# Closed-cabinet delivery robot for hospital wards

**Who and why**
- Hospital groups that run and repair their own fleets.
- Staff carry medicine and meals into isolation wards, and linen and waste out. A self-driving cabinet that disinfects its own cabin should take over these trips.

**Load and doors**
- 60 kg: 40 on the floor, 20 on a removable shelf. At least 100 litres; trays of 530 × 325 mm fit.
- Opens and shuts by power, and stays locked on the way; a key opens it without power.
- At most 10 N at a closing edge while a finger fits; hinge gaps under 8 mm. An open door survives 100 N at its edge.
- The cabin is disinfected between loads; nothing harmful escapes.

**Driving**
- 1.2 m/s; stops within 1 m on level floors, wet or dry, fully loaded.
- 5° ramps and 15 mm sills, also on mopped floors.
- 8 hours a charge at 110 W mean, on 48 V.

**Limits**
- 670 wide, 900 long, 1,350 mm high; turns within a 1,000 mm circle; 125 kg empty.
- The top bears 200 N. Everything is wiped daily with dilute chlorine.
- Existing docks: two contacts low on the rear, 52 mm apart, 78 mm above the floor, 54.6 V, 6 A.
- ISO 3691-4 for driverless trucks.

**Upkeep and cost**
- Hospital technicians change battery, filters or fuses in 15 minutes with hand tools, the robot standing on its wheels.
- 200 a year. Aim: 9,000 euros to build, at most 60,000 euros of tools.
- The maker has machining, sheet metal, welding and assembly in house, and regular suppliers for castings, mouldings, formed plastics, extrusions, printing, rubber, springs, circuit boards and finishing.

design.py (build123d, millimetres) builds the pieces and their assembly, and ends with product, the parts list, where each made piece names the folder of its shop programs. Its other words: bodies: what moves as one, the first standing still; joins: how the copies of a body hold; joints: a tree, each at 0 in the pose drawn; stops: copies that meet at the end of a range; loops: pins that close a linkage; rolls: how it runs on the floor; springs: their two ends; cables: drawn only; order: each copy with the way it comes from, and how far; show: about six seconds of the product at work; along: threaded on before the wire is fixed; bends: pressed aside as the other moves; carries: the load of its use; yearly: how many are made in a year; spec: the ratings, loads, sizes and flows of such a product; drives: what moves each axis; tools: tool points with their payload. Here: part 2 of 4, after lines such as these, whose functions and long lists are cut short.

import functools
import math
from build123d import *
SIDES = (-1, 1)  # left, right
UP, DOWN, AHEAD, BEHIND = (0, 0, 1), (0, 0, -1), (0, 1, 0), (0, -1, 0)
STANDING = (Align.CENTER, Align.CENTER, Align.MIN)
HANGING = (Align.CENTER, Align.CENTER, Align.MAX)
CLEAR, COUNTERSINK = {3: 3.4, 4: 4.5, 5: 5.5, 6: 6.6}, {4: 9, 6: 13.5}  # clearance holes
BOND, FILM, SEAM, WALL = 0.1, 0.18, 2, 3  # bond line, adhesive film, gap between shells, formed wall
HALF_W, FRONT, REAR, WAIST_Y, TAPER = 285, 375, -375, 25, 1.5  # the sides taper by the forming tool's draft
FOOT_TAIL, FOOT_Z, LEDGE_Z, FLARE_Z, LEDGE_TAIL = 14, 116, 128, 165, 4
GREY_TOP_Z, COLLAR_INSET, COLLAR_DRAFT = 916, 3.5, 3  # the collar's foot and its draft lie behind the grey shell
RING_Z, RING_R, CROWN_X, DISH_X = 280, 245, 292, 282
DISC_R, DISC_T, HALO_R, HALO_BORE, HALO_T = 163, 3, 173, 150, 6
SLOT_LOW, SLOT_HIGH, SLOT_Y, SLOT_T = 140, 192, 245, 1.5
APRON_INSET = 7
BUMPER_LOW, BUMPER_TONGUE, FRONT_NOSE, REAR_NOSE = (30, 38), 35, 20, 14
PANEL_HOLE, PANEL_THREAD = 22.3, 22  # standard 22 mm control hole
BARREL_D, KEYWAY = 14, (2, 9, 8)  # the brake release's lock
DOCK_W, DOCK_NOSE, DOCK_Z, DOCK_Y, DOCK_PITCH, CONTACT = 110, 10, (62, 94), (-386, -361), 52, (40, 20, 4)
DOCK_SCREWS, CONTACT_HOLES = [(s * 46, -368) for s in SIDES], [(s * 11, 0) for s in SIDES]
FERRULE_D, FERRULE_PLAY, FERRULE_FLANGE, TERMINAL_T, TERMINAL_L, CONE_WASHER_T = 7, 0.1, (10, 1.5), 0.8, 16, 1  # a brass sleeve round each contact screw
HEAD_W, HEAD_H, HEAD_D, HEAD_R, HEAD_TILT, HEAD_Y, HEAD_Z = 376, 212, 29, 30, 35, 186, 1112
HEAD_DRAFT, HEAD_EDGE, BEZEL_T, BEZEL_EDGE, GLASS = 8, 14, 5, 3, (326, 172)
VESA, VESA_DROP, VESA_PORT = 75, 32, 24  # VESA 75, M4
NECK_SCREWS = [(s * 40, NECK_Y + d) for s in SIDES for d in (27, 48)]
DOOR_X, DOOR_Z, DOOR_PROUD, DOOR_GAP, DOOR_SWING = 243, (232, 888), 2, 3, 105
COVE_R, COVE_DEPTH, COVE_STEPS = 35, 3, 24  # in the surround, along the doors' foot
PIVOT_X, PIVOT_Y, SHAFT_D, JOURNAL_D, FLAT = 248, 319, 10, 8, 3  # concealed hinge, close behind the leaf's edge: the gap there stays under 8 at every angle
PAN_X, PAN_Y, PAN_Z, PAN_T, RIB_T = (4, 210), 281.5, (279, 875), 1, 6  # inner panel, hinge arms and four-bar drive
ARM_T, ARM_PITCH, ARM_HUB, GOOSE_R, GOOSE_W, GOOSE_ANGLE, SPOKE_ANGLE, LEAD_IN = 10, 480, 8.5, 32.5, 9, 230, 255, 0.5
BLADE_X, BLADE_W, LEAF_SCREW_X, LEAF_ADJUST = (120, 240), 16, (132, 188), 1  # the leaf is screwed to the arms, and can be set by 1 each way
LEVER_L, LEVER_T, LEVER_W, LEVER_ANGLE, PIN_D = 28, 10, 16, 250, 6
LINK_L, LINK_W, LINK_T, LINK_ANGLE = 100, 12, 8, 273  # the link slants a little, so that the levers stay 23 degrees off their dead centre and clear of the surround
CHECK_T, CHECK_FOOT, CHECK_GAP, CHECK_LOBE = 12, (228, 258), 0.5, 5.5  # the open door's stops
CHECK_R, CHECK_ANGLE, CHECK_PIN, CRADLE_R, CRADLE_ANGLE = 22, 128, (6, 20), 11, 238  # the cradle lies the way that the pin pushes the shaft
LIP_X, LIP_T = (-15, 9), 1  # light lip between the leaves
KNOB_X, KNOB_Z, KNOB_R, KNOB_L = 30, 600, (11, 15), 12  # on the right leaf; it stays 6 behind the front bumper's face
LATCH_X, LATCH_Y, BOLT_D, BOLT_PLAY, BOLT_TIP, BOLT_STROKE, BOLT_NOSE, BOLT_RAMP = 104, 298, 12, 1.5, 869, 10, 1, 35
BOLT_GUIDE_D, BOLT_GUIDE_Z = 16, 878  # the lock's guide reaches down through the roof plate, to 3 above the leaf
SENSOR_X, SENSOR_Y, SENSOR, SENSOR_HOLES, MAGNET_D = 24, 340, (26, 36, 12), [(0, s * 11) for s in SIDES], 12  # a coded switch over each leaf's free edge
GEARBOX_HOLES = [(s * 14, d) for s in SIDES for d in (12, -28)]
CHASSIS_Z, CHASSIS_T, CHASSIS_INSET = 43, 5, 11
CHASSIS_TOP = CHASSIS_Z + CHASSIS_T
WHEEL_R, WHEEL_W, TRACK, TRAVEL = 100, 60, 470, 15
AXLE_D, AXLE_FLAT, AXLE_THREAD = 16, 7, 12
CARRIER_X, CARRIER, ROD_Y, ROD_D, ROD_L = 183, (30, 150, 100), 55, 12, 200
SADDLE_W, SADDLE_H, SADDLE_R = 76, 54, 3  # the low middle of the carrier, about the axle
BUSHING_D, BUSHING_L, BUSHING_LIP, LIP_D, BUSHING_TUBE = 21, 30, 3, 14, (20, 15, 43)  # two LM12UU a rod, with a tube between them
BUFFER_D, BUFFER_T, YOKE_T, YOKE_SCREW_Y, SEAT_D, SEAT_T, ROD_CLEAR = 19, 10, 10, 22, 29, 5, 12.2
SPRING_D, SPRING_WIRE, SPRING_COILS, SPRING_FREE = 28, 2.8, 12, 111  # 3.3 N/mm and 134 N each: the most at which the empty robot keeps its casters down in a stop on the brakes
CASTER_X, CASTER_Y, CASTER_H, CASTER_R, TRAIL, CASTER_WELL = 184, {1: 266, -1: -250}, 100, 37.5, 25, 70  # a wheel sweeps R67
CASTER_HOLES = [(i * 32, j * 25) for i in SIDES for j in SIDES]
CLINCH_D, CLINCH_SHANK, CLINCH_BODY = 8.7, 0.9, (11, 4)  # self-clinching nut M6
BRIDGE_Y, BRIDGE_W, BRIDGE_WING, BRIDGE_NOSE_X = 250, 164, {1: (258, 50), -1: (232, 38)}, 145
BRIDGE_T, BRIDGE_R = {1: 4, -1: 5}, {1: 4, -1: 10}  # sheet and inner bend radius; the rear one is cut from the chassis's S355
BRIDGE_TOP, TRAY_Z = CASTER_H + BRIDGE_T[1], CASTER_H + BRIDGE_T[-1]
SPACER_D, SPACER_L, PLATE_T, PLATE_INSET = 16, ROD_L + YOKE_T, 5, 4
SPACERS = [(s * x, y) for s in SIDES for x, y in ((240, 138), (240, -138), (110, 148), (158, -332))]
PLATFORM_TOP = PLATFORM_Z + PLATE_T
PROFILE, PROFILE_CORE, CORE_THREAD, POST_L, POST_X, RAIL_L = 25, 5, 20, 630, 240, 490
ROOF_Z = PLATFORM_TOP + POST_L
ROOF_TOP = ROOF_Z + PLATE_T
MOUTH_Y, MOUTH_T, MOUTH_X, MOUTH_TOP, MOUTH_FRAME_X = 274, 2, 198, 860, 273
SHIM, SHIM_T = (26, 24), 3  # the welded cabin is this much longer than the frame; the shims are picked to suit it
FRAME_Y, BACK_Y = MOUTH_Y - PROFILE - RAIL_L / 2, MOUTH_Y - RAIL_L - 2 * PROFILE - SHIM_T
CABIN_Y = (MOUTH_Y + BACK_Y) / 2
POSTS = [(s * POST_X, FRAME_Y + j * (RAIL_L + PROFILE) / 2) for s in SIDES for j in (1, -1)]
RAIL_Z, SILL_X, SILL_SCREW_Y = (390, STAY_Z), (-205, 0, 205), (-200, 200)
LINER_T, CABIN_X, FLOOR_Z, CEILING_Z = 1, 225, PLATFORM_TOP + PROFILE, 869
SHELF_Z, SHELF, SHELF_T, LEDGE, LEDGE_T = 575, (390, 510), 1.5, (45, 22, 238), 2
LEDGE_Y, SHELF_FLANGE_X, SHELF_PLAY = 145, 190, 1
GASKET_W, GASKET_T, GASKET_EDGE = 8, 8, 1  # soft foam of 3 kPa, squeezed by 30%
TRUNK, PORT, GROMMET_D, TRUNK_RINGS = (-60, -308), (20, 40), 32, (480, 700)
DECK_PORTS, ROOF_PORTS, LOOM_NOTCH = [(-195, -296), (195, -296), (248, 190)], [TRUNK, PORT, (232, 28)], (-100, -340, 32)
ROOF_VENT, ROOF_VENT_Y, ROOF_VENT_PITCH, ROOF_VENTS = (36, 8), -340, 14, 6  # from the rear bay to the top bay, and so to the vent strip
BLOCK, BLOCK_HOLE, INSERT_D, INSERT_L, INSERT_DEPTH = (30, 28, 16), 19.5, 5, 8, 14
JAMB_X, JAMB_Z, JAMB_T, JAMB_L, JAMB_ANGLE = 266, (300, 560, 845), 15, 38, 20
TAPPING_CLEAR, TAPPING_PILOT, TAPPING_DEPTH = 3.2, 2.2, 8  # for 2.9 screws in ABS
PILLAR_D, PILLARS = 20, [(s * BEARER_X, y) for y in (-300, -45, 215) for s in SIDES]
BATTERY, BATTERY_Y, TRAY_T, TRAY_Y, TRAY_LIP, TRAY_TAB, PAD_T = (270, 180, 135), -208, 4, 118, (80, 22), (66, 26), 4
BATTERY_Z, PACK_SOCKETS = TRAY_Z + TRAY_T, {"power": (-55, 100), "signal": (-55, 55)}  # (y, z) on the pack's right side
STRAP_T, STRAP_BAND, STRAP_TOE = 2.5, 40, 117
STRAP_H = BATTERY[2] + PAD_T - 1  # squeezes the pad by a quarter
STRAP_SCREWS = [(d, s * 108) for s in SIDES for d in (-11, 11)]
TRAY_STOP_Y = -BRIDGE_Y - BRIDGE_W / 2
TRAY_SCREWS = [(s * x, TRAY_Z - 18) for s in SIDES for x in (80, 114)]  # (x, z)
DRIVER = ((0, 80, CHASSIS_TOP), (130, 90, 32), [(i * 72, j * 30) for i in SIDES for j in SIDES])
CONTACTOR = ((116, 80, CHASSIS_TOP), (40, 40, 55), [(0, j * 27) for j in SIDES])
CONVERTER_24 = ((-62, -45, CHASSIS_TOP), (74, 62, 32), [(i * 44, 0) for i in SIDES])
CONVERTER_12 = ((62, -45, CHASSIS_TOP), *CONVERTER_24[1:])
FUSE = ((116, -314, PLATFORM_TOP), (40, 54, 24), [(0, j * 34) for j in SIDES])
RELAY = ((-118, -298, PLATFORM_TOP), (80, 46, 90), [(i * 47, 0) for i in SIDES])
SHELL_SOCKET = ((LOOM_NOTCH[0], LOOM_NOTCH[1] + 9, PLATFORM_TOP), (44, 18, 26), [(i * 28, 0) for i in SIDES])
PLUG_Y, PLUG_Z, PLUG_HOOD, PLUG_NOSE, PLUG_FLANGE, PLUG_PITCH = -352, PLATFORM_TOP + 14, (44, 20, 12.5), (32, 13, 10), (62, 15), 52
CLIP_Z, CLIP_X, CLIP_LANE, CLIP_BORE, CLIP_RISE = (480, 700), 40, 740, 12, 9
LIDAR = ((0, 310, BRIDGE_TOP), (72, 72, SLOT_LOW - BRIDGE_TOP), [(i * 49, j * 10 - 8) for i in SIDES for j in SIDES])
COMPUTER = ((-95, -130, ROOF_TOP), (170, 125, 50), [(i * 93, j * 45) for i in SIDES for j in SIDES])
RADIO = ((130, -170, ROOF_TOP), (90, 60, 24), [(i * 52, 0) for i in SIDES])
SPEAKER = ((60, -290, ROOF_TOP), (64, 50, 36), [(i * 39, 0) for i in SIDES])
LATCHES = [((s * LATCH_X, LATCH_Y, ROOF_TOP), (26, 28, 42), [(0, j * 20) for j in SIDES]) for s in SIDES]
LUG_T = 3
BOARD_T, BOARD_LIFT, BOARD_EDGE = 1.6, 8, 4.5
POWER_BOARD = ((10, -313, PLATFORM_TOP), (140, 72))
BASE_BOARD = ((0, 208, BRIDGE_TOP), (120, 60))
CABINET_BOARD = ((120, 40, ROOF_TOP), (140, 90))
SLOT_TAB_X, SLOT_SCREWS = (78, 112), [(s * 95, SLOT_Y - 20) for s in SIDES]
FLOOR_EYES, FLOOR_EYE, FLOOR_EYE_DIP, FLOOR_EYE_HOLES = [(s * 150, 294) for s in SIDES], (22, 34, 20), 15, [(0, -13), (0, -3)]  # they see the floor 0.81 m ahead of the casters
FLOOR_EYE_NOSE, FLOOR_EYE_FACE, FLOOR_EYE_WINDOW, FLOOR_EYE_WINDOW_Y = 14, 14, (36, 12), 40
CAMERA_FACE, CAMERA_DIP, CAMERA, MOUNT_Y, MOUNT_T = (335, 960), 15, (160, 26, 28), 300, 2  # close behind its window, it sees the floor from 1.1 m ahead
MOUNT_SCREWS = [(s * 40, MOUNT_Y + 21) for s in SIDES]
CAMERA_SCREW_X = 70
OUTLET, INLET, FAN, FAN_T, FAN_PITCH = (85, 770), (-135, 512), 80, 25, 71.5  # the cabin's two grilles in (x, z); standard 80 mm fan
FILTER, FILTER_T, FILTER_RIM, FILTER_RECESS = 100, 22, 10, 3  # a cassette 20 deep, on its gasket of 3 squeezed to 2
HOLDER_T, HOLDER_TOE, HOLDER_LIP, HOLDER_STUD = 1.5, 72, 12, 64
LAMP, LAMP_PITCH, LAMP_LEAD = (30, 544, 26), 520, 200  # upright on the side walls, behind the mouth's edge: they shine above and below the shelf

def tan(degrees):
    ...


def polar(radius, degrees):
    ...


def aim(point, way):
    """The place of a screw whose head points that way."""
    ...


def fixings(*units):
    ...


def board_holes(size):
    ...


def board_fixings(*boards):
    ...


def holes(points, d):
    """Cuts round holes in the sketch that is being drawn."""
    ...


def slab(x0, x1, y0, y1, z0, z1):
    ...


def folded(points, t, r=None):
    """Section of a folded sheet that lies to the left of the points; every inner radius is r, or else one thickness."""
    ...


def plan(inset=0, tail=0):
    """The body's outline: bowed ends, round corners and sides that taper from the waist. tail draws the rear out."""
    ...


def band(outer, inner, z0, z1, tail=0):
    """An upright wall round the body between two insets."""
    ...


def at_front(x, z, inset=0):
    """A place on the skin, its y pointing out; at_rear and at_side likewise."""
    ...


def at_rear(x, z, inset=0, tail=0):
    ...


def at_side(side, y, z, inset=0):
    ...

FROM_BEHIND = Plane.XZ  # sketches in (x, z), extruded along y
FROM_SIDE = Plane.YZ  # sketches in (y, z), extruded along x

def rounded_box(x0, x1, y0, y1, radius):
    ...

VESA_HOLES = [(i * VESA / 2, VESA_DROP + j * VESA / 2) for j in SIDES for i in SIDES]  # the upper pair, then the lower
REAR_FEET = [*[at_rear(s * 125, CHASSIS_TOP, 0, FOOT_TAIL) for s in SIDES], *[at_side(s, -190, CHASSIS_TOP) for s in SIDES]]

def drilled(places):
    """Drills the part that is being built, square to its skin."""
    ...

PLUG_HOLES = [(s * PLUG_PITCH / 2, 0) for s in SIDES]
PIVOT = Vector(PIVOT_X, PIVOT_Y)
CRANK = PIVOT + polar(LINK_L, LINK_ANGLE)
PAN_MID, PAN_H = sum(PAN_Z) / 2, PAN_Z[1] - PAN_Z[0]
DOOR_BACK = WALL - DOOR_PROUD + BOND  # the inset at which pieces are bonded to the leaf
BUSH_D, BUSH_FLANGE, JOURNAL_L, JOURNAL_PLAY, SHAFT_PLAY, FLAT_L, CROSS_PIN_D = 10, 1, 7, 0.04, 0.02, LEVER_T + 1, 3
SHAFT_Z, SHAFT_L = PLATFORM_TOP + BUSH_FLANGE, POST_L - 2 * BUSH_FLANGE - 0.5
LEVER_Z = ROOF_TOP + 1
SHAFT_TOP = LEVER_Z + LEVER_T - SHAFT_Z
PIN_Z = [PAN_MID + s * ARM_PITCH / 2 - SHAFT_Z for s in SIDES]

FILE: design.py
def pan_section():
    (x0, x1), reach = PAN_X, lambda x: at_front(x + PAN_T, 0, DOOR_BACK).position.Y
    return folded([(x0, reach(x0)), (x0, PAN_Y), (x1, PAN_Y), (x1, reach(x1))], PAN_T)


def make_door_panel():
    with BuildPart() as p:
        extrude(pan_section(), PAN_H / 2, both=True)
        for s in SIDES:  # notches for the hinge arms
            z = s * ARM_PITCH / 2
            add(slab(PAN_X[1] - 2.5 * PAN_T, 300, MOUTH_Y, 400, z - ARM_T / 2 - LEAF_ADJUST, z + ARM_T / 2 + LEAF_ADJUST), mode=Mode.SUBTRACT)
            drilled([(aim((x, PAN_Y, z), BEHIND), 4 + 2 * LEAF_ADJUST) for x in LEAF_SCREW_X])
    return p.part


def make_door_rib(latched):
    """Closes the box of leaf and panel; the upper one takes the latch's bolt and the switch's magnet."""
    with BuildPart() as p:
        with BuildSketch():
            add(rounded_box(PAN_X[0] + PAN_T + BOND, PAN_X[1] - PAN_T - BOND, PAN_Y + PAN_T + BOND, 400, 2))
            add(plan(DOOR_BACK), mode=Mode.INTERSECT)
            if latched:
                holes([(LATCH_X, LATCH_Y)], BOLT_D + 2 * BOLT_PLAY)
                holes([(SENSOR_X, SENSOR_Y)], MAGNET_D + 2 * BOND)
        extrude(amount=RIB_T / 2, both=True)
    return p.part


LIP_Z = (FLOOR_Z + LINER_T - GASKET_EDGE / 2, MOUTH_TOP + GASKET_EDGE / 2)


def make_door_lip():
    """Bonded to the left panel, it laps behind the right one and keeps the UV light in. The left leaf leads on closing."""
    with BuildPart() as p:
        with BuildSketch():
            add(rounded_box(*LIP_X, *LIP_Z, 2))
        extrude(amount=LIP_T)
    return p.part


def make_door_knob():
    """Bonded to the right leaf, to open it by hand; it widens outward, so that fingers hold it."""
    with BuildPart() as p:
        Cone(*KNOB_R, KNOB_L, align=STANDING)
        fillet(p.edges().sort_by(Axis.Z)[-1], 2)
    return p.part


CHECK_AT = PIVOT + polar(CHECK_R, CHECK_ANGLE)
CHECK_Z = [SHAFT_Z + z - ARM_T / 2 - 1 - CHECK_T / 2 for z in PIN_Z]


def make_door_check():
    """Screwed to the front post under a hinge arm. Its pin meets the arm's spoke just past the motor's range; the shaft, which runs clear of
    the half-round cradle, then leans into it, so that the pin's force comes back into the check right under the arm."""
    y, horns = MOUTH_Y + MOUTH_T, [PIVOT + polar(CRADLE_R, CRADLE_ANGLE + turn) for turn in (90, -90)]
    with BuildPart() as p:
        with BuildSketch():
            Polygon((CHECK_FOOT[0], y), (CHECK_FOOT[1], y), *horns, CHECK_AT + (CHECK_LOBE, 0), CHECK_AT - (CHECK_LOBE, 0), align=None)
            with Locations(CHECK_AT):
                Circle(CHECK_LOBE)
            holes([PIVOT], SHAFT_D + 2 * CHECK_GAP)
            holes([CHECK_AT], CHECK_PIN[0])
        extrude(amount=CHECK_T / 2, both=True)
        with Locations(aim((POST_X, y, 0), BEHIND)):
            Hole(3, TAP_DEPTH)
    return p.part


def make_hinge_arm():
    """A blade that slides into the leaf behind its panel, and a gooseneck that carries it round the jamb."""
    y = PAN_Y + PAN_T
    with BuildPart() as p:
        with BuildSketch():
            add(rounded_box(*BLADE_X, y, y + BLADE_W, 3))
            with Locations(PIVOT):
                Circle(GOOSE_R - GOOSE_W / 2 + 1, mode=Mode.SUBTRACT)
            with BuildLine(mode=Mode.PRIVATE) as neck:
                CenterArc(PIVOT, GOOSE_R, GOOSE_ANGLE, SPOKE_ANGLE - GOOSE_ANGLE)
            SlotArc(neck.line.edge(), GOOSE_W)
            with Locations(PIVOT + polar(GOOSE_R / 2 - 0.5, SPOKE_ANGLE)):
                Rectangle(GOOSE_R, GOOSE_W, rotation=SPOKE_ANGLE)
            with Locations(PIVOT):
                Circle(ARM_HUB)
            holes([PIVOT], SHAFT_D)
        extrude(amount=ARM_T / 2, both=True)
        chamfer([e for e in p.edges().filter_by(GeomType.CIRCLE) if abs(e.radius - SHAFT_D / 2) < 0.01], LEAD_IN)
        with Locations(aim(PIVOT, polar(1, LEVER_ANGLE + 90))):
            Cylinder(CROSS_PIN_D / 2, 2 * ARM_HUB + 2, mode=Mode.SUBTRACT)
        with Locations(*[aim((x, y, 0), BEHIND) for x in LEAF_SCREW_X]):
            Hole(2, BLADE_W)
    return p.part


def make_door_shaft():
    with BuildPart() as p:
        with Locations((0, 0, -JOURNAL_L)):
            Cylinder((JOURNAL_D - JOURNAL_PLAY) / 2, SHAFT_TOP + JOURNAL_L, align=STANDING)
        chamfer(p.edges().filter_by(GeomType.CIRCLE), LEAD_IN)
        Cylinder((SHAFT_D - SHAFT_PLAY) / 2, SHAFT_L, align=STANDING)
        chamfer(p.edges().filter_by(GeomType.CIRCLE).group_by(lambda e: round(e.radius, 2))[-1].sort_by(Axis.Z)[-1], LEAD_IN)  # the arms go on from the top
        add(slab(FLAT, 10, -10, 10, SHAFT_TOP - FLAT_L, SHAFT_TOP + 1), mode=Mode.SUBTRACT)
        drilled([(aim((0, 0, z), AHEAD), CROSS_PIN_D) for z in PIN_Z])
    return p.part


def d_hole():
    with BuildSketch() as section:
        Circle(JOURNAL_D / 2)
        with Locations((FLAT + 0.02, 0)):
            Rectangle(JOURNAL_D, JOURNAL_D, align=(Align.MIN, Align.CENTER), mode=Mode.SUBTRACT)
    return section.sketch


def make_lever():
    """The motor's crank and the door's lever are the same piece: the hole's flat carries the torque, a set screw takes up the play."""
    with BuildPart() as p:
        with BuildSketch():
            Circle(LEVER_W / 2)
            with Locations((-LEVER_L / 2, 0)):
                SlotCenterToCenter(LEVER_L, LEVER_W - 3)
            add(d_hole(), mode=Mode.SUBTRACT)
            holes([(-LEVER_L, 0)], 5)
        extrude(amount=LEVER_T)
        with Locations(aim((0, 0, LEVER_T / 2), (1, 0, 0))):
            Cylinder(2, LEVER_W, align=STANDING, mode=Mode.SUBTRACT)
    return p.part


def make_link():
    with BuildPart() as p:
        with BuildSketch():
            SlotCenterToCenter(LINK_L, LINK_W, rotation=90)
            holes([(0, s * LINK_L / 2) for s in SIDES], PIN_D)
        extrude(amount=LINK_T)
    return p.part


# ================================================================ places of the shells' blocks
GLUED = WALL + BOND
BRACKETS = [at * Pos(0, -WALL - 0.15) for at in REAR_FEET]
APRON_BLOCKS = [at_front(s * 70, CHASSIS_TOP, APRON_INSET + GLUED) for s in SIDES]
APRON_ENDS = [at_side(s, 263, CASTER_H - BLOCK[2], APRON_INSET + GLUED) for s in SIDES]  # under the front bridge's wings
# a side shell drops onto three pegs, and two screws in the top bay hold it down
SIDE_FEET = [at_side(s, 205, CHASSIS_TOP, GLUED) for s in SIDES]
RING_BLOCKS = [Pos(s * (DISH_X - GLUED), y, PLATFORM_TOP) * Rot(0, 0, -90 * s) for s in SIDES for y in (-100, 100)]
ROOF_BLOCKS = [*[at_side(s, y, ROOF_TOP, GLUED) for s in SIDES for y in (70, 256)], *[at_front(s * 120, ROOF_TOP, GLUED) for s in SIDES]]
COLLAR_BLOCKS = [*[at_rear(s * 70, ROOF_TOP, COLLAR_INSET + GLUED + BOND) for s in SIDES], *[at_side(s, -60, ROOF_TOP, COLLAR_INSET + GLUED) for s in SIDES]]


def block_screws(blocks):
    return [tuple((at * Pos(0, -BLOCK_HOLE)).position)[:2] for at in blocks]


BUMPER_SCREWS, BUMPER_LEADS, RAIL_END_Y = [(s * 251, 305) for s in SIDES], [(-168, -350), (-42, 348)], -175
CASTERS = [(i * CASTER_X, CASTER_Y[j]) for j in (1, -1) for i in SIDES]
RODS = [(s * CARRIER_X, j * ROD_Y) for s in SIDES for j in SIDES]
YOKE_SCREWS = [(s * CARRIER_X, j * YOKE_SCREW_Y) for s in SIDES for j in SIDES]
SILL_SCREWS = [(x, y) for x in SILL_X for y in SILL_SCREW_Y]
PIVOTS = [(s * PIVOT_X, PIVOT_Y) for s in SIDES]
CRANKS = [(s * CRANK.X, CRANK.Y) for s in SIDES]
MOTOR_SCREWS = [(x + u, y + v) for x, y in CRANKS for u, v in GEARBOX_HOLES]


def turned_to(side, angle):
    """A right-hand direction in plan, or its mirror image."""
    return Rot(0, 0, angle if side > 0 else 180 - angle)


SENSOR_AT = [(s * SENSOR_X, SENSOR_Y) for s in SIDES]
SENSOR_SCREWS = [(x + u, y + v) for x, y in SENSOR_AT for u, v in SENSOR_HOLES]


# ================================================================ chassis and drive modules
def make_chassis():
    with BuildPart() as p:
        with BuildSketch():
            add(plan(CHASSIS_INSET, FOOT_TAIL + CHASSIS_INSET - PLATE_INSET))
            for s in SIDES:  # wheel wells
                add(rounded_box(s * (CARRIER_X + 15), s * 320, -WHEEL_R, WHEEL_R, 8), mode=Mode.SUBTRACT)
            holes(CASTERS, 2 * CASTER_WELL)
            holes(SPACERS + RODS, CLEAR[6])
            holes(BUMPER_LEADS, 8)
            holes(block_screws(BRACKETS + APRON_BLOCKS) + DOCK_SCREWS, CLEAR[4])
            holes(fixings(DRIVER, CONTACTOR, CONVERTER_24, CONVERTER_12) + block_screws(SIDE_FEET) + BUMPER_SCREWS, 4)
        extrude(amount=CHASSIS_T)
    return p.part


def make_bridge(way):
    """A channel welded over two caster wells; it is the chassis's rib too, and the battery slides on the rear one. way: 1 in front, -1 behind."""
    y, t, (wing_x, wing_y) = way * BRIDGE_Y, BRIDGE_T[way], BRIDGE_WING[way]
    half = BRIDGE_W / 2 - t
    with BuildPart() as p:
        extrude(FROM_SIDE * folded([(y - half, CHASSIS_TOP), (y - half, CASTER_H), (y + half, CASTER_H), (y + half, CHASSIS_TOP)], t, BRIDGE_R[way]), wing_x, both=True)
        for s in SIDES:  # the outer leg is shorter, inside the round corners
            with BuildSketch():
                corner = [(wing_x, wing_y), (BRIDGE_NOSE_X, half - 12), (BRIDGE_NOSE_X, half + 10), (wing_x, half + 10)]
                Polygon(*[(s * u, y + way * v) for u, v in corner[::-s * way]], align=None)
            extrude(amount=CASTER_H + t, dir=UP, mode=Mode.SUBTRACT)
        drilled([(Pos(s * CASTER_X + u, CASTER_Y[way] + v, CASTER_H), CLINCH_D) for s in SIDES for u, v in CASTER_HOLES])
        if way > 0:
            drilled([(Pos(*at, CASTER_H), 4) for at in fixings(LIDAR) + SLOT_SCREWS + block_screws(APRON_ENDS)] + [(Pos(*at, CASTER_H), 3) for at in board_fixings(BASE_BOARD)])
        else:
            drilled([(aim((x, TRAY_STOP_Y, z), BEHIND), 4) for x, z in TRAY_SCREWS])
    return p.part


TAP_DEPTH, DRILL_DEPTH = 16, 21  # M6 in the ends of spacers and rods


def tapped_bar(d, length):
    with BuildPart() as p:
        Cylinder(d / 2, length, align=STANDING)
        chamfer(p.edges().filter_by(GeomType.CIRCLE), 0.5)
        with Locations(aim((0, 0, 0), DOWN), aim((0, 0, length), UP)):
            Cylinder(3, TAP_DEPTH, align=HANGING, mode=Mode.SUBTRACT)
            Cylinder(2.5, DRILL_DEPTH, align=HANGING, mode=Mode.SUBTRACT)
    return p.part


def make_spacer():
    return tapped_bar(SPACER_D, SPACER_L)


def make_rod():
    return tapped_bar(ROD_D, ROD_L)


def make_carrier():
    """About the wheel's axis: the axle's seat, and two tall bushing seats that take the wheel's overhang, with a lip under each."""
    top = CARRIER[2] - SADDLE_H / 2
    with BuildPart() as p:
        with Locations((0, 0, top)):
            Box(*CARRIER, align=HANGING)
        extrude(FROM_SIDE * rounded_box(-SADDLE_W / 2, SADDLE_W / 2, SADDLE_H / 2, 2 * top, SADDLE_R), CARRIER[0], both=True, mode=Mode.SUBTRACT)
        with Locations(*[(0, s * ROD_Y, top) for s in SIDES]):
            CounterBoreHole(LIP_D / 2, BUSHING_D / 2, CARRIER[2] - BUSHING_LIP)
        Cylinder(AXLE_D / 2, CARRIER[0], rotation=(0, 90, 0), mode=Mode.SUBTRACT)
        mouths = p.edges().filter_by(GeomType.CIRCLE)
        chamfer([e for e in mouths if e.radius > LIP_D / 2 + 0.5 and (e.arc_center.Z > 0 or e.arc_center.X > 1)], 0.5)
        Cylinder(3, CARRIER[2], align=STANDING, mode=Mode.SUBTRACT)
    return p.part


def make_yoke():
    with BuildPart() as p:
        with BuildSketch():
            RectangleRounded(CARRIER[0], CARRIER[1], 6)
            holes([(0, s * YOKE_SCREW_Y) for s in SIDES], 6)
        extrude(amount=YOKE_T)
        with Locations(*[(0, s * ROD_Y, YOKE_T) for s in SIDES]):
            CounterSinkHole(CLEAR[6] / 2, COUNTERSINK[6] / 2, counter_sink_angle=90)
    return p.part


CARRIER_TOP = WHEEL_R - SADDLE_H / 2 + CARRIER[2]
LOWER_BUSHING_Z = WHEEL_R - SADDLE_H / 2 + BUSHING_LIP
UPPER_BUSHING_Z = LOWER_BUSHING_Z + BUSHING_L + BUSHING_TUBE[2]  # it stands proud, and centres the spring
YOKE_Z = CHASSIS_TOP + ROD_L
UPPER_BUFFER_Z = UPPER_BUSHING_Z + BUSHING_L + TRAVEL
SLEEVE_L = YOKE_Z - UPPER_BUFFER_Z - BUFFER_T
SPRING_L = YOKE_Z - SEAT_T - CARRIER_TOP


def make_sleeve():
    """The spring's seat and guide; it carries the upper buffer."""
    with BuildPart() as p:
        Cylinder(BUFFER_D / 2, SLEEVE_L, align=HANGING)
        Cylinder(SEAT_D / 2, SEAT_T, align=HANGING)
        Hole(ROD_CLEAR / 2)
    return p.part


def ring(outside, bore, height):
    with BuildPart() as p:
        Cylinder(outside / 2, height, align=STANDING)
        Hole(bore / 2)
    return p.part


def make_buffer():
    return ring(BUFFER_D, ROD_CLEAR, BUFFER_T)


def make_bushing_tube():
    return ring(*BUSHING_TUBE)


def make_spring():
    return ring(SPRING_D, SPRING_D - 2 * SPRING_WIRE, SPRING_L)


def make_tray():
    """A drawer on the rear bridge: with the rear shell off and four screws out of its two tabs, it slides out with the battery on it."""
    half, stop, (lip_y, lip), (tab_x, tab) = BATTERY[0] / 2 + TRAY_T + 0.5, TRAY_STOP_Y - BATTERY_Y, TRAY_LIP, TRAY_TAB
    edge = half - 3 * TRAY_T
    with BuildPart() as p:
        extrude(FROM_BEHIND * folded([(-half, lip), (-half, 0), (half, 0), (half, lip)], TRAY_T), lip_y, both=True)
        extrude(rounded_box(-edge, edge, -TRAY_Y, TRAY_Y, 5), TRAY_T, dir=UP)
        for x in (-edge, tab_x):
            extrude(FROM_SIDE.offset(x) * folded([(stop, -tab), (stop, 0), (-lip_y, 0)], TRAY_T), edge - tab_x, dir=(1, 0, 0))
        drilled([(aim((x, stop, z - TRAY_Z), BEHIND), CLEAR[4]) for x, z in TRAY_SCREWS] + [(Pos(*at), 4) for at in STRAP_SCREWS])
    return p.part


def make_strap():
    y, top = BATTERY[1] / 2 + STRAP_T + 0.5, STRAP_H + STRAP_T
    with BuildPart() as p:
        extrude(FROM_SIDE * folded([(STRAP_TOE, STRAP_T), (y, STRAP_T), (y, top), (-y, top), (-y, STRAP_T), (-STRAP_TOE, STRAP_T)], STRAP_T), STRAP_BAND / 2, both=True)
        drilled([(Pos(*at), CLEAR[4]) for at in STRAP_SCREWS])
    return p.part


def make_pad():
    with BuildPart() as p:
        with BuildSketch():
            RectangleRounded(STRAP_BAND, BATTERY[1] - 30, 3)
        extrude(amount=PAD_T)
    return p.part


CONTACT_AT = [aim((s * DOCK_PITCH / 2, DOCK_Y[0], sum(DOCK_Z) / 2), BEHIND) for s in SIDES]
CONTACT_SCREWS = [aim(at.position + Vector(hole), BEHIND) for at in CONTACT_AT for hole in CONTACT_HOLES]


def dock_nose():
    return rounded_box(-DOCK_W / 2, DOCK_W / 2, *DOCK_Z, 4)


def make_dock_block():
    """Insulates the two charging contacts, and stands on the chassis."""
    with BuildPart() as p:
        add(slab(-DOCK_W / 2, DOCK_W / 2, DOCK_Y[0] + DOCK_NOSE, DOCK_Y[1], CHASSIS_TOP, DOCK_Z[1]))
        extrude(Plane.XZ.offset(-DOCK_Y[0]) * dock_nose(), DOCK_NOSE, dir=AHEAD)
        with Locations(*CONTACT_SCREWS):
            Hole(FERRULE_D / 2)
        with Locations(*[aim((*at, CHASSIS_TOP), DOWN) for at in DOCK_SCREWS]):
            Hole(INSERT_D / 2, INSERT_DEPTH)
    return p.part


FERRULE_L = DOCK_Y[1] - DOCK_Y[0]


def make_contact_sleeve():
    """Reaches through the block to the contact's back: it carries the current and the screw's pull, and its flange keeps the block."""
    with BuildPart() as p:
        Cylinder((FERRULE_D - FERRULE_PLAY) / 2, FERRULE_L, align=HANGING)
        Cylinder(FERRULE_FLANGE[0] / 2, FERRULE_FLANGE[1], align=STANDING)
        Hole(CLEAR[4] / 2)
    return p.part


def make_contact():
    with BuildPart() as p:
        with BuildSketch():
            RectangleRounded(*CONTACT[:2], 4)
        extrude(amount=CONTACT[2])
        with Locations(*[(*hole, CONTACT[2]) for hole in CONTACT_HOLES]):
            CounterSinkHole(CLEAR[4] / 2, COUNTERSINK[4] / 2, counter_sink_angle=90)
    return p.part


# ================================================================ frame and cabin
def make_platform():
    """The scanner deck: it roofs the base and carries the frame."""
    with BuildPart() as p:
        with BuildSketch():
            add(plan(PLATE_INSET))
            for s in SIDES:  # clear of the dished rings
                add(rounded_box(s * (DISH_X - 10), s * 320, -215, 215, 4), mode=Mode.SUBTRACT)
            add((plan() - plan(PLATE_INSET + COVE_DEPTH)) & rounded_box(-DOOR_X, DOOR_X, PIVOT_Y, FRONT + 10, 1), mode=Mode.SUBTRACT)  # clear of the cove
            holes(SPACERS + YOKE_SCREWS + POSTS, CLEAR[6])
            holes(SILL_SCREWS, CLEAR[5])
            holes(block_screws(RING_BLOCKS) + fixings(FUSE, RELAY, SHELL_SOCKET), 4)
            holes(board_fixings(POWER_BOARD), 3)
            holes(PIVOTS, BUSH_D)
            holes(DECK_PORTS, GROMMET_D)
            x, y, width = LOOM_NOTCH  # open, so that the rear shell's leads come away with it
            add(rounded_box(x - width / 2, x + width / 2, REAR - 20, y, 6), mode=Mode.SUBTRACT)
        extrude(amount=PLATE_T)
    return p.part


def make_roof():
    with BuildPart() as p:
        with BuildSketch():
            add(plan(PLATE_INSET))
            holes(POSTS + NECK_SCREWS, CLEAR[6])
            holes(PILLARS, CLEAR[4])
            holes(block_screws(ROOF_BLOCKS + COLLAR_BLOCKS) + fixings(COMPUTER, RADIO, SPEAKER, *LATCHES) + MOUNT_SCREWS, 4)
            holes(board_fixings(CABINET_BOARD) + SENSOR_SCREWS, 3)
            holes([at[:2] for at, _, _ in LATCHES], BOLT_GUIDE_D + 1)
            holes(PIVOTS, BUSH_D)
            holes(CRANKS, JOURNAL_D + 4)
            holes(ROOF_PORTS, GROMMET_D)
            with Locations((0, ROOF_VENT_Y)), GridLocations(ROOF_VENT_PITCH, 0, ROOF_VENTS, 1):
                SlotOverall(*ROOF_VENT, rotation=90, mode=Mode.SUBTRACT)
        extrude(amount=PLATE_T)
        with Locations(*[(*at, PLATE_T) for at in MOTOR_SCREWS]):  # the cranks pass over these
            CounterSinkHole(CLEAR[4] / 2, COUNTERSINK[4] / 2, counter_sink_angle=90)
    return p.part


def profile_section():
    """25 x 25 profile with four 6 mm T-slots and a core for M6."""
    half = PROFILE / 2
    slot = [(half + 1, 3), (half - 2, 3), (half - 2, 6.5), (half - 4.5, 6.5), (5, 3)]
    with BuildSketch() as section:
        RectangleRounded(PROFILE, PROFILE, 1.5)
        with PolarLocations(0, 4):
            Polygon(*slot, *[(x, -y) for x, y in slot[::-1]], align=None, mode=Mode.SUBTRACT)
        holes([(0, 0)], PROFILE_CORE)
    return section.sketch


def profile_bar(length, tapped, cross=()):
    with BuildPart() as p:
        extrude(profile_section(), length, dir=UP)
        if tapped:
            with Locations(aim((0, 0, 0), DOWN), aim((0, 0, length), UP)):
                Hole(3, CORE_THREAD)
        for z in cross:
            with Locations(aim((0, 0, z), AHEAD)):
                Cylinder(CLEAR[6] / 2, PROFILE + 2, mode=Mode.SUBTRACT)
    return p.part


def make_post(front):
    return profile_bar(POST_L, True, [z - PLATFORM_TOP for z in (*RAIL_Z, *(CHECK_Z if front else ()))])


def make_rail():
    return profile_bar(RAIL_L, True)


def make_sill():
    return profile_bar(RAIL_L, False)


def make_shim():
    with BuildPart() as p:
        with BuildSketch():
            with Locations((2, 0)):
                RectangleRounded(*SHIM, 3)
            holes([(0, 0)], CLEAR[6])
        extrude(amount=SHIM_T / 2, both=True)
    return p.part


LAMP_AT = [Plane(origin=(s * CABIN_X, CABIN_Y, SHELF_Z), x_dir=(0, s, 0), z_dir=(s, 0, 0)).location for s in SIDES]  # UV on the left, light on the right

LAMP_HOLES = [(0, s * LAMP_PITCH / 2) for s in SIDES]
FAN_HOLES, HOLDER_HOLES = [(i * FAN_PITCH / 2, j * FAN_PITCH / 2) for i in SIDES for j in SIDES], [(0, s * HOLDER_STUD) for s in SIDES]
FILTER_STUDS = [(x + u, z + v) for x, z in (OUTLET, INLET) for u, v in HOLDER_HOLES]
RAIL_ENDS = [(s * POST_X, z) for s in SIDES for z in RAIL_Z]
CHECK_SCREWS = [(s * POST_X, z) for s in SIDES for z in CHECK_Z]
OUTER_X, GLAND_D, GLAND_L = CABIN_X + LINER_T, 12, 4


def lamp_holes(at):
    return [(at * Pos(*hole), CLEAR[4]) for hole in LAMP_HOLES] + [(at * Pos(0, LAMP_LEAD), GLAND_D)]


def make_liner_floor():
    """The floor and the left wall."""
    with BuildPart() as p:
        extrude(Plane.XZ.offset(-MOUTH_Y) * folded([(-OUTER_X, CEILING_Z), (-OUTER_X, FLOOR_Z), (OUTER_X, FLOOR_Z)], LINER_T), MOUTH_Y - BACK_Y, dir=BEHIND)
        drilled(lamp_holes(LAMP_AT[0]))
    return p.part


def make_liner_roof():
    """The ceiling and the right wall."""
    top = CEILING_Z + LINER_T
    with BuildPart() as p:
        extrude(Plane.XZ.offset(-MOUTH_Y) * folded([(OUTER_X, FLOOR_Z + LINER_T), (OUTER_X, top), (-OUTER_X, top)], LINER_T), MOUTH_Y - BACK_Y, dir=BEHIND)
        drilled(lamp_holes(LAMP_AT[1]))
    return p.part


def make_liner_back():
    with BuildPart() as p:
        with BuildSketch():
            add(rounded_box(-POST_X - 12, POST_X + 12, FLOOR_Z - 6, CEILING_Z + 7, 6))
            holes(RAIL_ENDS, CLEAR[6])
            holes(FILTER_STUDS, 4)
            for centre in (OUTLET, INLET):  # grilles
                for y, length in ((0, 72), (10, 68), (20, 58), (30, 38)):
                    with Locations(*{(centre[0], centre[1] + s * y) for s in SIDES}):
                        SlotOverall(length, 6, mode=Mode.SUBTRACT)
        extrude(amount=LINER_T)
    return p.part


def make_filter_holder():
    """A hat on two studs, which presses a filter's gasket onto the liner round a grille; two lips keep the filter, and the outlet's carries the fan."""
    half, top = FILTER / 2 + HOLDER_T + 0.5, FILTER_T + HOLDER_T
    wall, reach = half + HOLDER_T, half - 2 * HOLDER_T
    with BuildPart() as p:
        extrude(FROM_SIDE * folded([(HOLDER_TOE, HOLDER_T), (wall, HOLDER_T), (wall, top), (-wall, top), (-wall, HOLDER_T), (-HOLDER_TOE, HOLDER_T)], HOLDER_T), reach, both=True)
        extrude(FROM_BEHIND * folded([(wall, top - HOLDER_LIP), (wall, top), (-wall, top), (-wall, top - HOLDER_LIP)], HOLDER_T), reach, both=True)
        drilled([(Pos(0, 0, top), FAN - 4), *[(Pos(*at, top), CLEAR[4]) for at in FAN_HOLES], *[(Pos(*at), CLEAR[4]) for at in HOLDER_HOLES]])
    return p.part


def mouth_opening(grow=0):
    return rounded_box(-MOUTH_X - grow, MOUTH_X + grow, FLOOR_Z + LINER_T - grow, MOUTH_TOP + grow, 12 + grow)


def make_mouth():
    with BuildPart() as p:
        with BuildSketch():
            add(rounded_box(-MOUTH_FRAME_X, MOUTH_FRAME_X, PLATFORM_TOP + 2, CEILING_Z + 11, 6))
            add(mouth_opening(), mode=Mode.SUBTRACT)
            holes(RAIL_ENDS + CHECK_SCREWS, CLEAR[6])
            holes([(s * JAMB_X, z) for s in SIDES for z in JAMB_Z], CLEAR[4])
        extrude(amount=MOUTH_T)
    return p.part


def make_gasket():
    with BuildPart() as p:
        with BuildSketch():
            add(mouth_opening(GASKET_W + GASKET_EDGE))
            add(mouth_opening(GASKET_EDGE), mode=Mode.SUBTRACT)
        extrude(amount=GASKET_T)
    return p.part


def make_ledge():
    """Two on each wall, with the lamp between them; a notch near either end takes the shelf's flange."""
    flange = SHELF[1] / 2 - LEDGE_Y
    with BuildPart() as p:
        extrude(FROM_BEHIND * folded([(0, -LEDGE[1]), (0, 0), (-LEDGE[0], 0)], LEDGE_T), LEDGE[2] / 2, both=True)
        for s in SIDES:
            add(slab(-LEDGE[0], SHELF_FLANGE_X + SHELF_PLAY - CABIN_X, *sorted((s * (flange - 2 * SHELF_T - SHELF_PLAY), s * (flange + SHELF_PLAY))), -LEDGE_T, 0), mode=Mode.SUBTRACT)
    return p.part


def make_shelf():
    """Its sides stand up; its ends hang down into the ledges' notches, which hold it both ways."""
    x, y = SHELF[0] / 2, SHELF[1] / 2
    with BuildPart() as p:
        extrude(FROM_BEHIND * folded([(-x, 14), (-x, 0), (x, 0), (x, 14)], SHELF_T), y - 10, both=True)
        extrude(FROM_SIDE * folded([(y, -22), (y, SHELF_T), (-y, SHELF_T), (-y, -22)], SHELF_T), SHELF_FLANGE_X, both=True)
    return p.part


def make_board(board):
    with BuildPart() as p:
        with BuildSketch():
            Rectangle(*board[1])
            holes(board_holes(board[1]), 3.2)
        extrude(amount=BOARD_T)
    return p.part


# ================================================================ standard parts
CAP = {4: (7, 4, 3), 6: (10, 6, 5)}  # head across, head high, key
BUTTON = {3: (5.7, 1.65, 2), 4: (7.6, 2.2, 2.5), 5: (9.5, 2.75, 3), 6: (10.5, 3.3, 4)}
SUNK = {4: (8.96, 2.48, 2.5), 6: (13.44, 3.72, 4)}
NUT = {4: (7, 5), 6: (10, 7), 12: (18, 14.4)}  # across flats, high


def screw_body(head, d, length, key, top):
    with BuildPart() as p:
        with BuildSketch(Plane.XZ):
            Polygon((0, -length), (0.4 * d, -length), (d / 2, 0.1 * d - length), *head, (0, top), align=None)
        revolve(axis=Axis.Z)
        with BuildSketch(Plane.XY.offset(top)):
            RegularPolygon(key / 2, 6, major_radius=False)
        extrude(amount=-0.35 * d, mode=Mode.SUBTRACT)
    return p.part


@functools.cache
def cap_screw(d, length):
    across, high, key = CAP[d]
    return screw_body([(d / 2, 0), (across / 2, 0), (across / 2, 0.9 * high), (0.45 * across, high)], d, length, key, high)


@functools.cache
def button_screw(d, length):
    across, high, key = BUTTON[d]
    return screw_body([(d / 2, 0), (across / 2, 0), (across / 2, 0.15 * high), (0.42 * across, 0.55 * high), (0.23 * across, high)], d, length, key, high)


@functools.cache
def sunk_screw(d, length):
    across, high, key = SUNK[d]
    return screw_body([(d / 2, -high), (across / 2, 0)], d, length, key, 0)


@functools.cache
def set_screw(d, length):
    return screw_body([(d / 2, 0)], d, length, d / 2, 0)


@functools.cache
def tapping_screw(d, length):
    """Pan head with a cross recess."""
    with BuildPart() as p:
        with BuildSketch(Plane.XZ):
            Polygon((0, -length), (0.3, -length), (d / 2, 0.8 * d - length), (d / 2, 0), (2.75, 0), (2.75, 1.4), (1.8, 2.4), (0, 2.4), align=None)
        revolve(axis=Axis.Z)
        with Locations((0, 0, 2.4)), PolarLocations(0, 2, angular_range=180):
            Box(3, 0.7, 1.5, align=HANGING, mode=Mode.SUBTRACT)
    return p.part


def hexagon(flats, high, bore):
    with BuildPart() as p:
        with BuildSketch():
            RegularPolygon(flats / 2, 6, major_radius=False)
            holes([(0, 0)], bore)
        extrude(amount=high)
    return p.part


@functools.cache
def nut(d):
    return hexagon(*NUT[d], d)


def turned(*steps, bore=0):
    """A round standard part from steps of (diameter, z from, z to)."""
    with BuildPart() as p:
        for d, z0, z1 in steps:
            with Locations((0, 0, z0)):
                Cylinder(d / 2, z1 - z0, align=STANDING)
        if bore:
            Hole(bore / 2)
    return p.part


def make_board_spacer():
    with BuildPart() as p:
        with BuildSketch():
            RegularPolygon(2.75, 6, major_radius=False)
        extrude(amount=BOARD_LIFT)
        Cylinder(1.5, 6, align=HANGING)
        with Locations((0, 0, BOARD_LIFT)):
            Hole(1.5, 6)
    return p.part


def make_t_nut():
    with BuildPart() as p:
        with BuildSketch(Plane.XZ):
            Polygon((2.9, -1.5), (2.9, 0), (6.2, 0), (6.2, 2.4), (4.6, 4.2), (-4.6, 4.2), (-6.2, 2.4), (-6.2, 0), (-2.9, 0), (-2.9, -1.5), align=None)
        extrude(amount=6, both=True)
        Hole(2.5)
    return p.part


# ================================================================ bought units
AXLE_SEAT = CARRIER_X + CARRIER[0] / 2 - TRACK / 2  # the axle's shoulder, from the wheel's middle
AXLE_END = AXLE_SEAT - CARRIER[0] - 20
BRAKE_LUG = (38, -40)  # above the axle, and along it


def make_stator():
    """Hub motor, fixed part: hollow axle with its flat, holding brake with the encoder and the lug for its release cable, wound core. Its z points outboard."""
    seat_end = AXLE_SEAT - CARRIER[0] + 1
    with BuildPart() as p:
        add(turned((AXLE_THREAD, AXLE_END, seat_end), (AXLE_D - 0.02, seat_end, AXLE_SEAT), (26, AXLE_SEAT, -34), (92, -34, -21), (20, -21, 24)))
        add(slab(-5, 5, BRAKE_LUG[0] - 5, BRAKE_LUG[0] + 5, BRAKE_LUG[1], -34))
        with BuildSketch(Plane.XY.offset(-12)):
            Circle(56)
            with PolarLocations(62, 27):
                Rectangle(20, 9)
        extrude(amount=28)
        add(slab(-10, 10, AXLE_FLAT, 10, seat_end, AXLE_SEAT - 6), mode=Mode.SUBTRACT)
        with Locations(aim((0, 0, AXLE_END), DOWN)):
            Hole(3.7, 30)
    return p.part


def make_rotor():
    """Hub motor, turning part: magnet drum, two covers with the bearings, and the tread."""
    w = WHEEL_W / 2
    with BuildPart() as p:
        with BuildSketch(Plane.XZ) as section:
            Polygon((10.03, -20), (66, -20), (76, -w), (WHEEL_R, -w), (WHEEL_R, w), (76, w), (70, w - 4), (30, w - 2), (0, w - 2), (0, 24.2), (10.03, 24.2),
                    (10.03, 17), (73, 17), (73, -13), (10.03, -13), align=None)
            fillet(section.vertices().group_by(Axis.X)[-1], 12)
        revolve(axis=Axis.Z)
    return p.part


def make_caster_plate():
    with BuildPart() as p:
        with BuildSketch():
            RectangleRounded(84, 70, 7)
            holes(CASTER_HOLES, CLEAR[6])
        extrude(amount=-3)
        add(turned((54, -9, -3), (14, -20, -9)))
    return p.part


def make_caster_fork():
    drop = CASTER_R - CASTER_H
    with BuildPart() as p:
        add(turned((50, -21.5, -9.1)))
        with BuildSketch(FROM_SIDE):
            Polygon((-22, -20), (-TRAIL - 14, drop), (-TRAIL + 12, drop - 7), (20, -20), align=None)
            with Locations((-TRAIL, drop)):
                Circle(14)
            holes([(-TRAIL, drop)], 10.1)
        extrude(amount=9, both=True)
        Cylinder(7.03, 20.1, align=HANGING, mode=Mode.SUBTRACT)
    return p.part


def make_caster_wheel():
    with BuildPart() as p:
        with BuildSketch(Plane.XZ) as section:
            half = [(5, 9.2), (12, 9.2), (12, 10), (CASTER_R, 10), (CASTER_R, 26), (29, 26), (26, 23), (9, 23), (9, 25), (0, 25)]
            Polygon(*half, *[(r, -z) for r, z in half[::-1]], align=None)
            fillet(section.vertices().group_by(Axis.X)[-1], 3)
        revolve(axis=Axis.Z)
    return p.part


def make_battery():
    with BuildPart() as p:
        Box(*BATTERY, align=STANDING)
        fillet(p.edges(), 6)
        with Locations(*[(BATTERY[0] / 2, *at) for at in PACK_SOCKETS.values()]):  # keyed sockets
            Box(12, 30, 16)
        with BuildSketch(Plane.XY.offset(70)):  # two handles
            with Locations(*[(s * 75, -BATTERY[1] / 2) for s in SIDES]):
                RectangleRounded(90, 60, 10)
                RectangleRounded(74, 44, 4, mode=Mode.SUBTRACT)
        extrude(amount=14)
    return p.part


def cased(unit, fins=0, sockets=(), round_body=False):
    """A unit on a flange with its fixing holes. sockets: (x, y, z, length, width, height)."""
    _, (length, width, height), lugs = unit
    with BuildPart() as p:
        with BuildSketch():
            RectangleRounded(max(length, 2 * max(x for x, _ in lugs) + 12), max(width, 2 * max(y for _, y in lugs) + 12), 3)
            holes(lugs, CLEAR[4])
        extrude(amount=LUG_T)
        with BuildSketch():
            Circle(length / 2 - 1) if round_body else RectangleRounded(length, width - 2, 4)
        extrude(amount=height)
        if fins:
            with Locations((0, 0, height)), GridLocations((length - 14) / fins, 0, fins, 1):
                Box(5, width, 12, mode=Mode.SUBTRACT)
        for x, y, z, *size in sockets:
            with Locations((x, y, z)):
                Box(*size)
    return p.part


def make_lidar():
    (_, y, _), (d, _, high), lugs = LIDAR
    with BuildPart() as p:
        with BuildSketch():
            with Locations((0, -8)):
                RectangleRounded(110, 34, 5)
            holes(lugs, CLEAR[4])
        extrude(amount=LUG_T)
        with BuildSketch():
            Circle(d / 2)
            add(rounded_box(-d / 2 + 0.5, d / 2 - 0.5, SLOT_Y + 4 - y, 0, 3))
        extrude(amount=high)
        with Locations((0, 0, high + 0.5)):
            Cone(d / 2 + 7, d / 2 - 2, 12, align=STANDING)
        Cylinder(d / 2 - 2, high + 1, align=STANDING)
    return p.part


def make_lidar_window():
    with BuildPart() as p:
        Cone(LIDAR[1][0] / 2 - 2, LIDAR[1][0] / 2 - 5, 36, align=STANDING)
        fillet(p.edges().sort_by(Axis.Z)[-1], 3)
    return p.part


def make_gearmotor():
    """Worm gearmotor, about its output: gearbox with the clutch, motor can and encoder."""
    with BuildPart() as p:
        with BuildSketch():
            add(rounded_box(-20, 20, -38, 20, 5))
        extrude(amount=-36)
        with Locations(aim((0, -38, -18), BEHIND)):
            Cylinder(15.5, 57, align=STANDING)
            Cylinder(12, 69, align=STANDING)
        with Locations(*GEARBOX_HOLES):
            Hole(2, 9)
        Hole(JOURNAL_D / 2 + 0.01, 24.1)
    return p.part


def make_gearmotor_shaft():
    with BuildPart() as p:
        add(turned((JOURNAL_D - 0.03, -24, LEVER_Z + LEVER_T - ROOF_Z)))
        add(slab(FLAT, 10, -10, 10, 4, 30), mode=Mode.SUBTRACT)
    return p.part


def make_door_sensor():
    with BuildPart() as p:
        with BuildSketch():
            RectangleRounded(*SENSOR[:2], 3)
            holes(SENSOR_HOLES, CLEAR[3])
        extrude(amount=-SENSOR[2])
    return p.part


def make_floor_sensor():
    """Its slanted face looks ahead and down."""
    (width, length, height), nose, face = FLOOR_EYE, FLOOR_EYE_NOSE, FLOOR_EYE_FACE
    with BuildPart() as p:
        with BuildSketch(FROM_SIDE):
            Polygon((nose - length, 0), (nose - face * tan(FLOOR_EYE_DIP), 0), (nose, face), (nose, height), (nose - length, height), align=None)
        extrude(amount=width / 2, both=True)
        with Locations(*[aim((*at, 0), DOWN) for at in FLOOR_EYE_HOLES]):
            Hole(1.5, 9)
    return p.part


PLUNGER = (16, 6, 26)  # diameter, z from, z to


def make_latch():
    """Solenoid lock: its spring shoots the bolt; its coil, or the release cable on its top, draws it; its contact closes only with the bolt right down."""
    d, low, high = PLUNGER
    with BuildPart() as p:
        add(cased(LATCHES[0], 0, [(0, 0, LATCHES[0][1][2], 8, 8, 12)]))
        add(turned((BOLT_GUIDE_D, BOLT_GUIDE_Z - ROOF_TOP, 0)))
        add(turned((BOLT_D + 0.1, BOLT_GUIDE_Z - ROOF_TOP, low), (d + 0.1, low, high + BOLT_STROKE)), mode=Mode.SUBTRACT)
    return p.part


def make_latch_bolt():
    """Its chamfer finds the rib's hole; the ramp in front lets a leaf be pushed shut without power, at any friction up to 0.45."""
    tip, flat = BOLT_TIP - ROOF_TOP, BOLT_D / 2 - BOLT_NOSE
    with BuildPart() as p:
        add(turned((BOLT_D, tip, PLUNGER[1]), PLUNGER))
        chamfer(p.edges().sort_by(Axis.Z)[0], BOLT_NOSE)
        with BuildSketch(FROM_SIDE):
            Polygon((-flat + 0.5, tip), (BOLT_D, tip), (BOLT_D, tip + (BOLT_D + flat - 0.5) * tan(BOLT_RAMP)), align=None)
        extrude(amount=BOLT_D, both=True, mode=Mode.SUBTRACT)
    return p.part


def make_trunk_ring():
    """About the trunk's axis; its pad is bonded to the liner's back."""
    reach = BACK_Y - LINER_T - TRUNK[1]
    with BuildPart() as p:
        add(slab(-15, 15, reach - 3, reach, -15, 15))
        add(slab(-3, 3, 0, reach, -5, 5))
        Cylinder(GROMMET_D / 2, 10)
        Hole(GROMMET_D / 2 - 3)
    return p.part


def make_lead_clip():
    """Its pad is bonded inside the rear shell; the leads run along its z."""
    with BuildPart() as p:
        add(slab(-10, 10, -2, 0, -10, 10))
        with Locations((0, -CLIP_RISE)):
            Cylinder(CLIP_BORE / 2 + 1.5, 8)
            Hole(CLIP_BORE / 2)
    return p.part


def make_shell_socket():
    """The drawer connector's fixed half; its mouth is flared."""
    (_, depth, _), (width, height, length) = SHELL_SOCKET[1], PLUG_NOSE
    with BuildPart() as p:
        add(cased(SHELL_SOCKET))
        with Locations(Pos(0, 1 - depth / 2, PLUG_Z - PLATFORM_TOP) * Rot(90, 0, 0)):
            Box(width + 0.4, height + 0.4, length, align=HANGING, mode=Mode.SUBTRACT)
        chamfer(p.edges(Select.LAST).group_by(Axis.Y)[0], 0.8)
    return p.part


def make_shell_plug():
    """Its hood floats by 2 each way on its flange, and its tapered nose finds the socket."""
    with BuildPart() as p:
        with BuildSketch():
            RectangleRounded(*PLUG_FLANGE, 3)
            holes(PLUG_HOLES, TAPPING_CLEAR)
        extrude(amount=LUG_T)
        Box(*PLUG_HOOD, align=STANDING)
        with Locations((0, 0, PLUG_HOOD[2])):
            Box(*PLUG_NOSE, align=STANDING)
        chamfer(p.edges().group_by(Axis.Z)[-1], 2.5)
    return p.part


def make_terminal():
    """A crimped ring terminal; its barrel lies along x."""
    with BuildPart() as p:
        with BuildSketch():
            Circle(4.5)
            Rectangle(8, 4, align=(Align.MIN, Align.CENTER))
            holes([(0, 0)], 4.3)
        extrude(amount=TERMINAL_T)
        with Locations(aim((TERMINAL_L, 0, 2), (1, 0, 0))):
            Cylinder(2.5, 9, align=HANGING)
    return p.part


def make_filter():
    """Frame, gasket and pleated pack; the pack lies back from both faces."""
    with BuildPart() as p:
        Box(FILTER, FILTER, FILTER_T, align=STANDING)
        with Locations((0, 0, 0), (0, 0, FILTER_T)):
            Box(FILTER - 2 * FILTER_RIM, FILTER - 2 * FILTER_RIM, 2 * FILTER_RECESS, mode=Mode.SUBTRACT)
    return p.part


def make_fan():
    with BuildPart() as p:
        with BuildSketch():
            RectangleRounded(FAN, FAN, 4)
            holes([(0, 0)], FAN - 4)
            with GridLocations(FAN_PITCH, FAN_PITCH, 2, 2):
                Circle(CLEAR[4] / 2, mode=Mode.SUBTRACT)
            Circle(16)
            with PolarLocations(26.5, 7):
                Rectangle(25, 3, rotation=12)
        extrude(amount=FAN_T)
    return p.part


def make_lamp(tube, guarded):
    """A wall fitting with two tapped holes and a gland for its lead; tube: the diameter of its lamp or diffuser."""
    width, length, depth = LAMP
    with BuildPart() as p:
        Box(width, length, 6, align=HANGING)
        with Locations(*LAMP_HOLES):
            Box(width, length - LAMP_PITCH, depth, align=HANGING)
        with Locations(aim((0, 0, -7 - tube / 2), AHEAD)):
            Cylinder(tube / 2, LAMP_PITCH)
        if guarded:  # a cage of four wires
            with Locations(*[aim((s * x, 0, z), AHEAD) for s in SIDES for x, z in ((5, 1.5 - depth), (12, -15))]):
                Cylinder(1, LAMP_PITCH)
        with Locations((0, LAMP_LEAD)):
            Cylinder(GLAND_D / 2 - 0.3, GLAND_L, align=STANDING)
        with Locations(*LAMP_HOLES):
            Hole(2, 9)
    return p.part


def make_camera():
    with BuildPart() as p:
        with BuildSketch():
            SlotOverall(CAMERA[0] + 10, CAMERA[2])
        extrude(amount=CAMERA[1])
        with Locations(*[(x, 0, CAMERA[1]) for x in (-48, -14, 14, 48)]):
            Hole(6, 1.5)
        with Locations(*[aim((s * CAMERA_SCREW_X, 0, 0), DOWN) for s in SIDES]):
            Hole(2, 9)
    return p.part


def make_display():
    with BuildPart() as p:
        for (w, h), z0, z1 in (((300, 166), WALL, 16), ((GLASS[0] + 18, GLASS[1] + 18), 16, HEAD_D), (GLASS, HEAD_D, HEAD_D + BEZEL_T - 0.5)):
            with BuildSketch(Plane.XY.offset(z0)):
                RectangleRounded(w, h, 16 if z0 == 16 else 6)
            extrude(amount=z1 - z0)
        with Locations((0, VESA_DROP, WALL)):
            Cylinder(VESA_PORT / 2 - 2, WALL - 0.5, align=HANGING)
        with BuildSketch(Plane.XY.offset(0.5)):  # the keyed socket: it is plugged through the neck, before the neck's cover goes on
            with Locations((0, VESA_DROP)):
                Trapezoid(15, 8, 75)
        extrude(amount=8, mode=Mode.SUBTRACT)
        with Locations(*[aim((*at, WALL), DOWN) for at in VESA_HOLES]):
            Hole(2, 9)
    return p.part


def make_device(size, keys):
    """A module with a bonded front plate: the code reader has a sunk window, the keypad two wide keys over four small ones."""
    with BuildPart() as p:
        with BuildSketch():
            RectangleRounded(*size, 4)
        extrude(amount=2)
        Box(size[0] - 18, size[1] - 22, 14, align=HANGING)
        with BuildSketch(Plane.XY.offset(2)):
            for y, count, pitch, shape in ((-7, 2, 26, (22, 12)), (11, 4, 13, (9, 8))) if keys else ((0, 1, 0, (28, 26)),):
                with Locations((0, y)), GridLocations(pitch, 0, count, 1):
                    RectangleRounded(*shape, 3)
        extrude(amount=1.5 if keys else -1.5, mode=Mode.ADD if keys else Mode.SUBTRACT)
    return p.part


def make_mushroom():
    with BuildPart() as p:
        add(turned((40, 12, 24)))
        fillet(p.edges().sort_by(Axis.Z)[-1], 8)
        add(turned((16, 8, 12)))
    return p.part


def panel_unit(face, high, depth):
    """A fitting for the 22 mm control hole."""
    return turned((face, 0, high), (PANEL_THREAD, -14, 0), (19, -depth, -14))


def make_brake_lever():
    """A lock barrel, flush with its ring. Only the staff's T-handled key turns it: held at a quarter turn,
    it pulls both brakes' cables and opens a contact of the safety relay; let go, it springs back, and only then does the key come out."""
    with BuildPart() as p:
        add(turned((BARREL_D, -10, 2)))
        chamfer(p.edges().sort_by(Axis.Z)[-1], 0.5)
        with Locations((0, 0, 2)):
            Box(*KEYWAY, align=HANGING, mode=Mode.SUBTRACT)
    return p.part


def make_brake_release():
    with BuildPart() as p:
        add(panel_unit(28, 2, 34))
        add(turned((BARREL_D + 0.05, -10.1, 2)), mode=Mode.SUBTRACT)
    return p.part


def make_ring_strip():
    with BuildPart() as p:
        add(ring(2 * (HALO_BORE - BOND), 2 * (HALO_BORE - 2.5), HALO_T - 1))
        add(slab(-3, 3, -200, 0, 0, 10), mode=Mode.SUBTRACT)
    return p.part


def light_strip(outer, x0, x1, high, tail=None):
    """A flexible LED strip as it is bonded in the body's curve."""
    with BuildPart() as p:
        add(band(outer, outer + 2, -high / 2, high / 2, tail or 0))
        add(slab(x0, x1, *((0, 400) if tail is None else (-400, 0)), -20, 20), mode=Mode.INTERSECT)
    return p.part


def make_bumper(way):
    """A rubber contact edge on a carrier rail, which lies under the chassis and keeps out of the caster wells."""
    tail, nose, end = (0, FRONT_NOSE, SLOT_Y + 5) if way > 0 else (FOOT_TAIL, REAR_NOSE, -250)
    top, back = (66, APRON_INSET - 1) if way > 0 else (CHASSIS_Z, 10)
    low = BUMPER_LOW[way > 0]
    with BuildPart() as p:
        with BuildSketch(Plane.XY.offset(low)) as outline:
            add(plan(-nose, tail))
            add(plan(back, tail), mode=Mode.SUBTRACT)
            add(rounded_box(-400, 400, *sorted((end, way * 500)), 1), mode=Mode.INTERSECT)
            fillet(outline.vertices().group_by(Axis.Y)[0 if way > 0 else -1].sort_by(lambda v: abs(v.X))[-2:], 14)
        extrude(amount=top - low)
        inner = band(back - 0.5, back + 1, 0, 100, tail)
        rims = [e for e in p.edges().group_by(Axis.Z)[0] + p.edges().group_by(Axis.Z)[-1] if not inner.is_inside(e @ 0.5)]
        fillet(rims, min(11, (top - low) / 2 - 1))
        add(band(back - 1, BUMPER_TONGUE, CHASSIS_Z - 4, CHASSIS_Z, tail) & slab(-400, 400, *sorted((end + 4 if way > 0 else RAIL_END_Y, way * 500)), 0, 100))
        drilled([(Pos(*at, CHASSIS_Z), 2 * CASTER_WELL) for at in CASTERS])
        with Locations((*BUMPER_LEADS[way > 0], CHASSIS_Z - 1)):  # the lead's gland
            Cylinder(3.6, CHASSIS_T + 3, align=STANDING)
        drilled([(Pos(*at, CHASSIS_Z), CLEAR[4]) for at in (block_screws(APRON_BLOCKS) + BUMPER_SCREWS if way > 0 else block_screws(BRACKETS))])
        drilled([(Pos(*at, CHASSIS_Z), 9) for at in DOCK_SCREWS])
    return p.part


# ================================================================ assembly
def above(points, z):
    return [Pos(x, y, z) for x, y in points]


def below(points, z):
    return [aim((x, y, z), DOWN) for x, y in points]
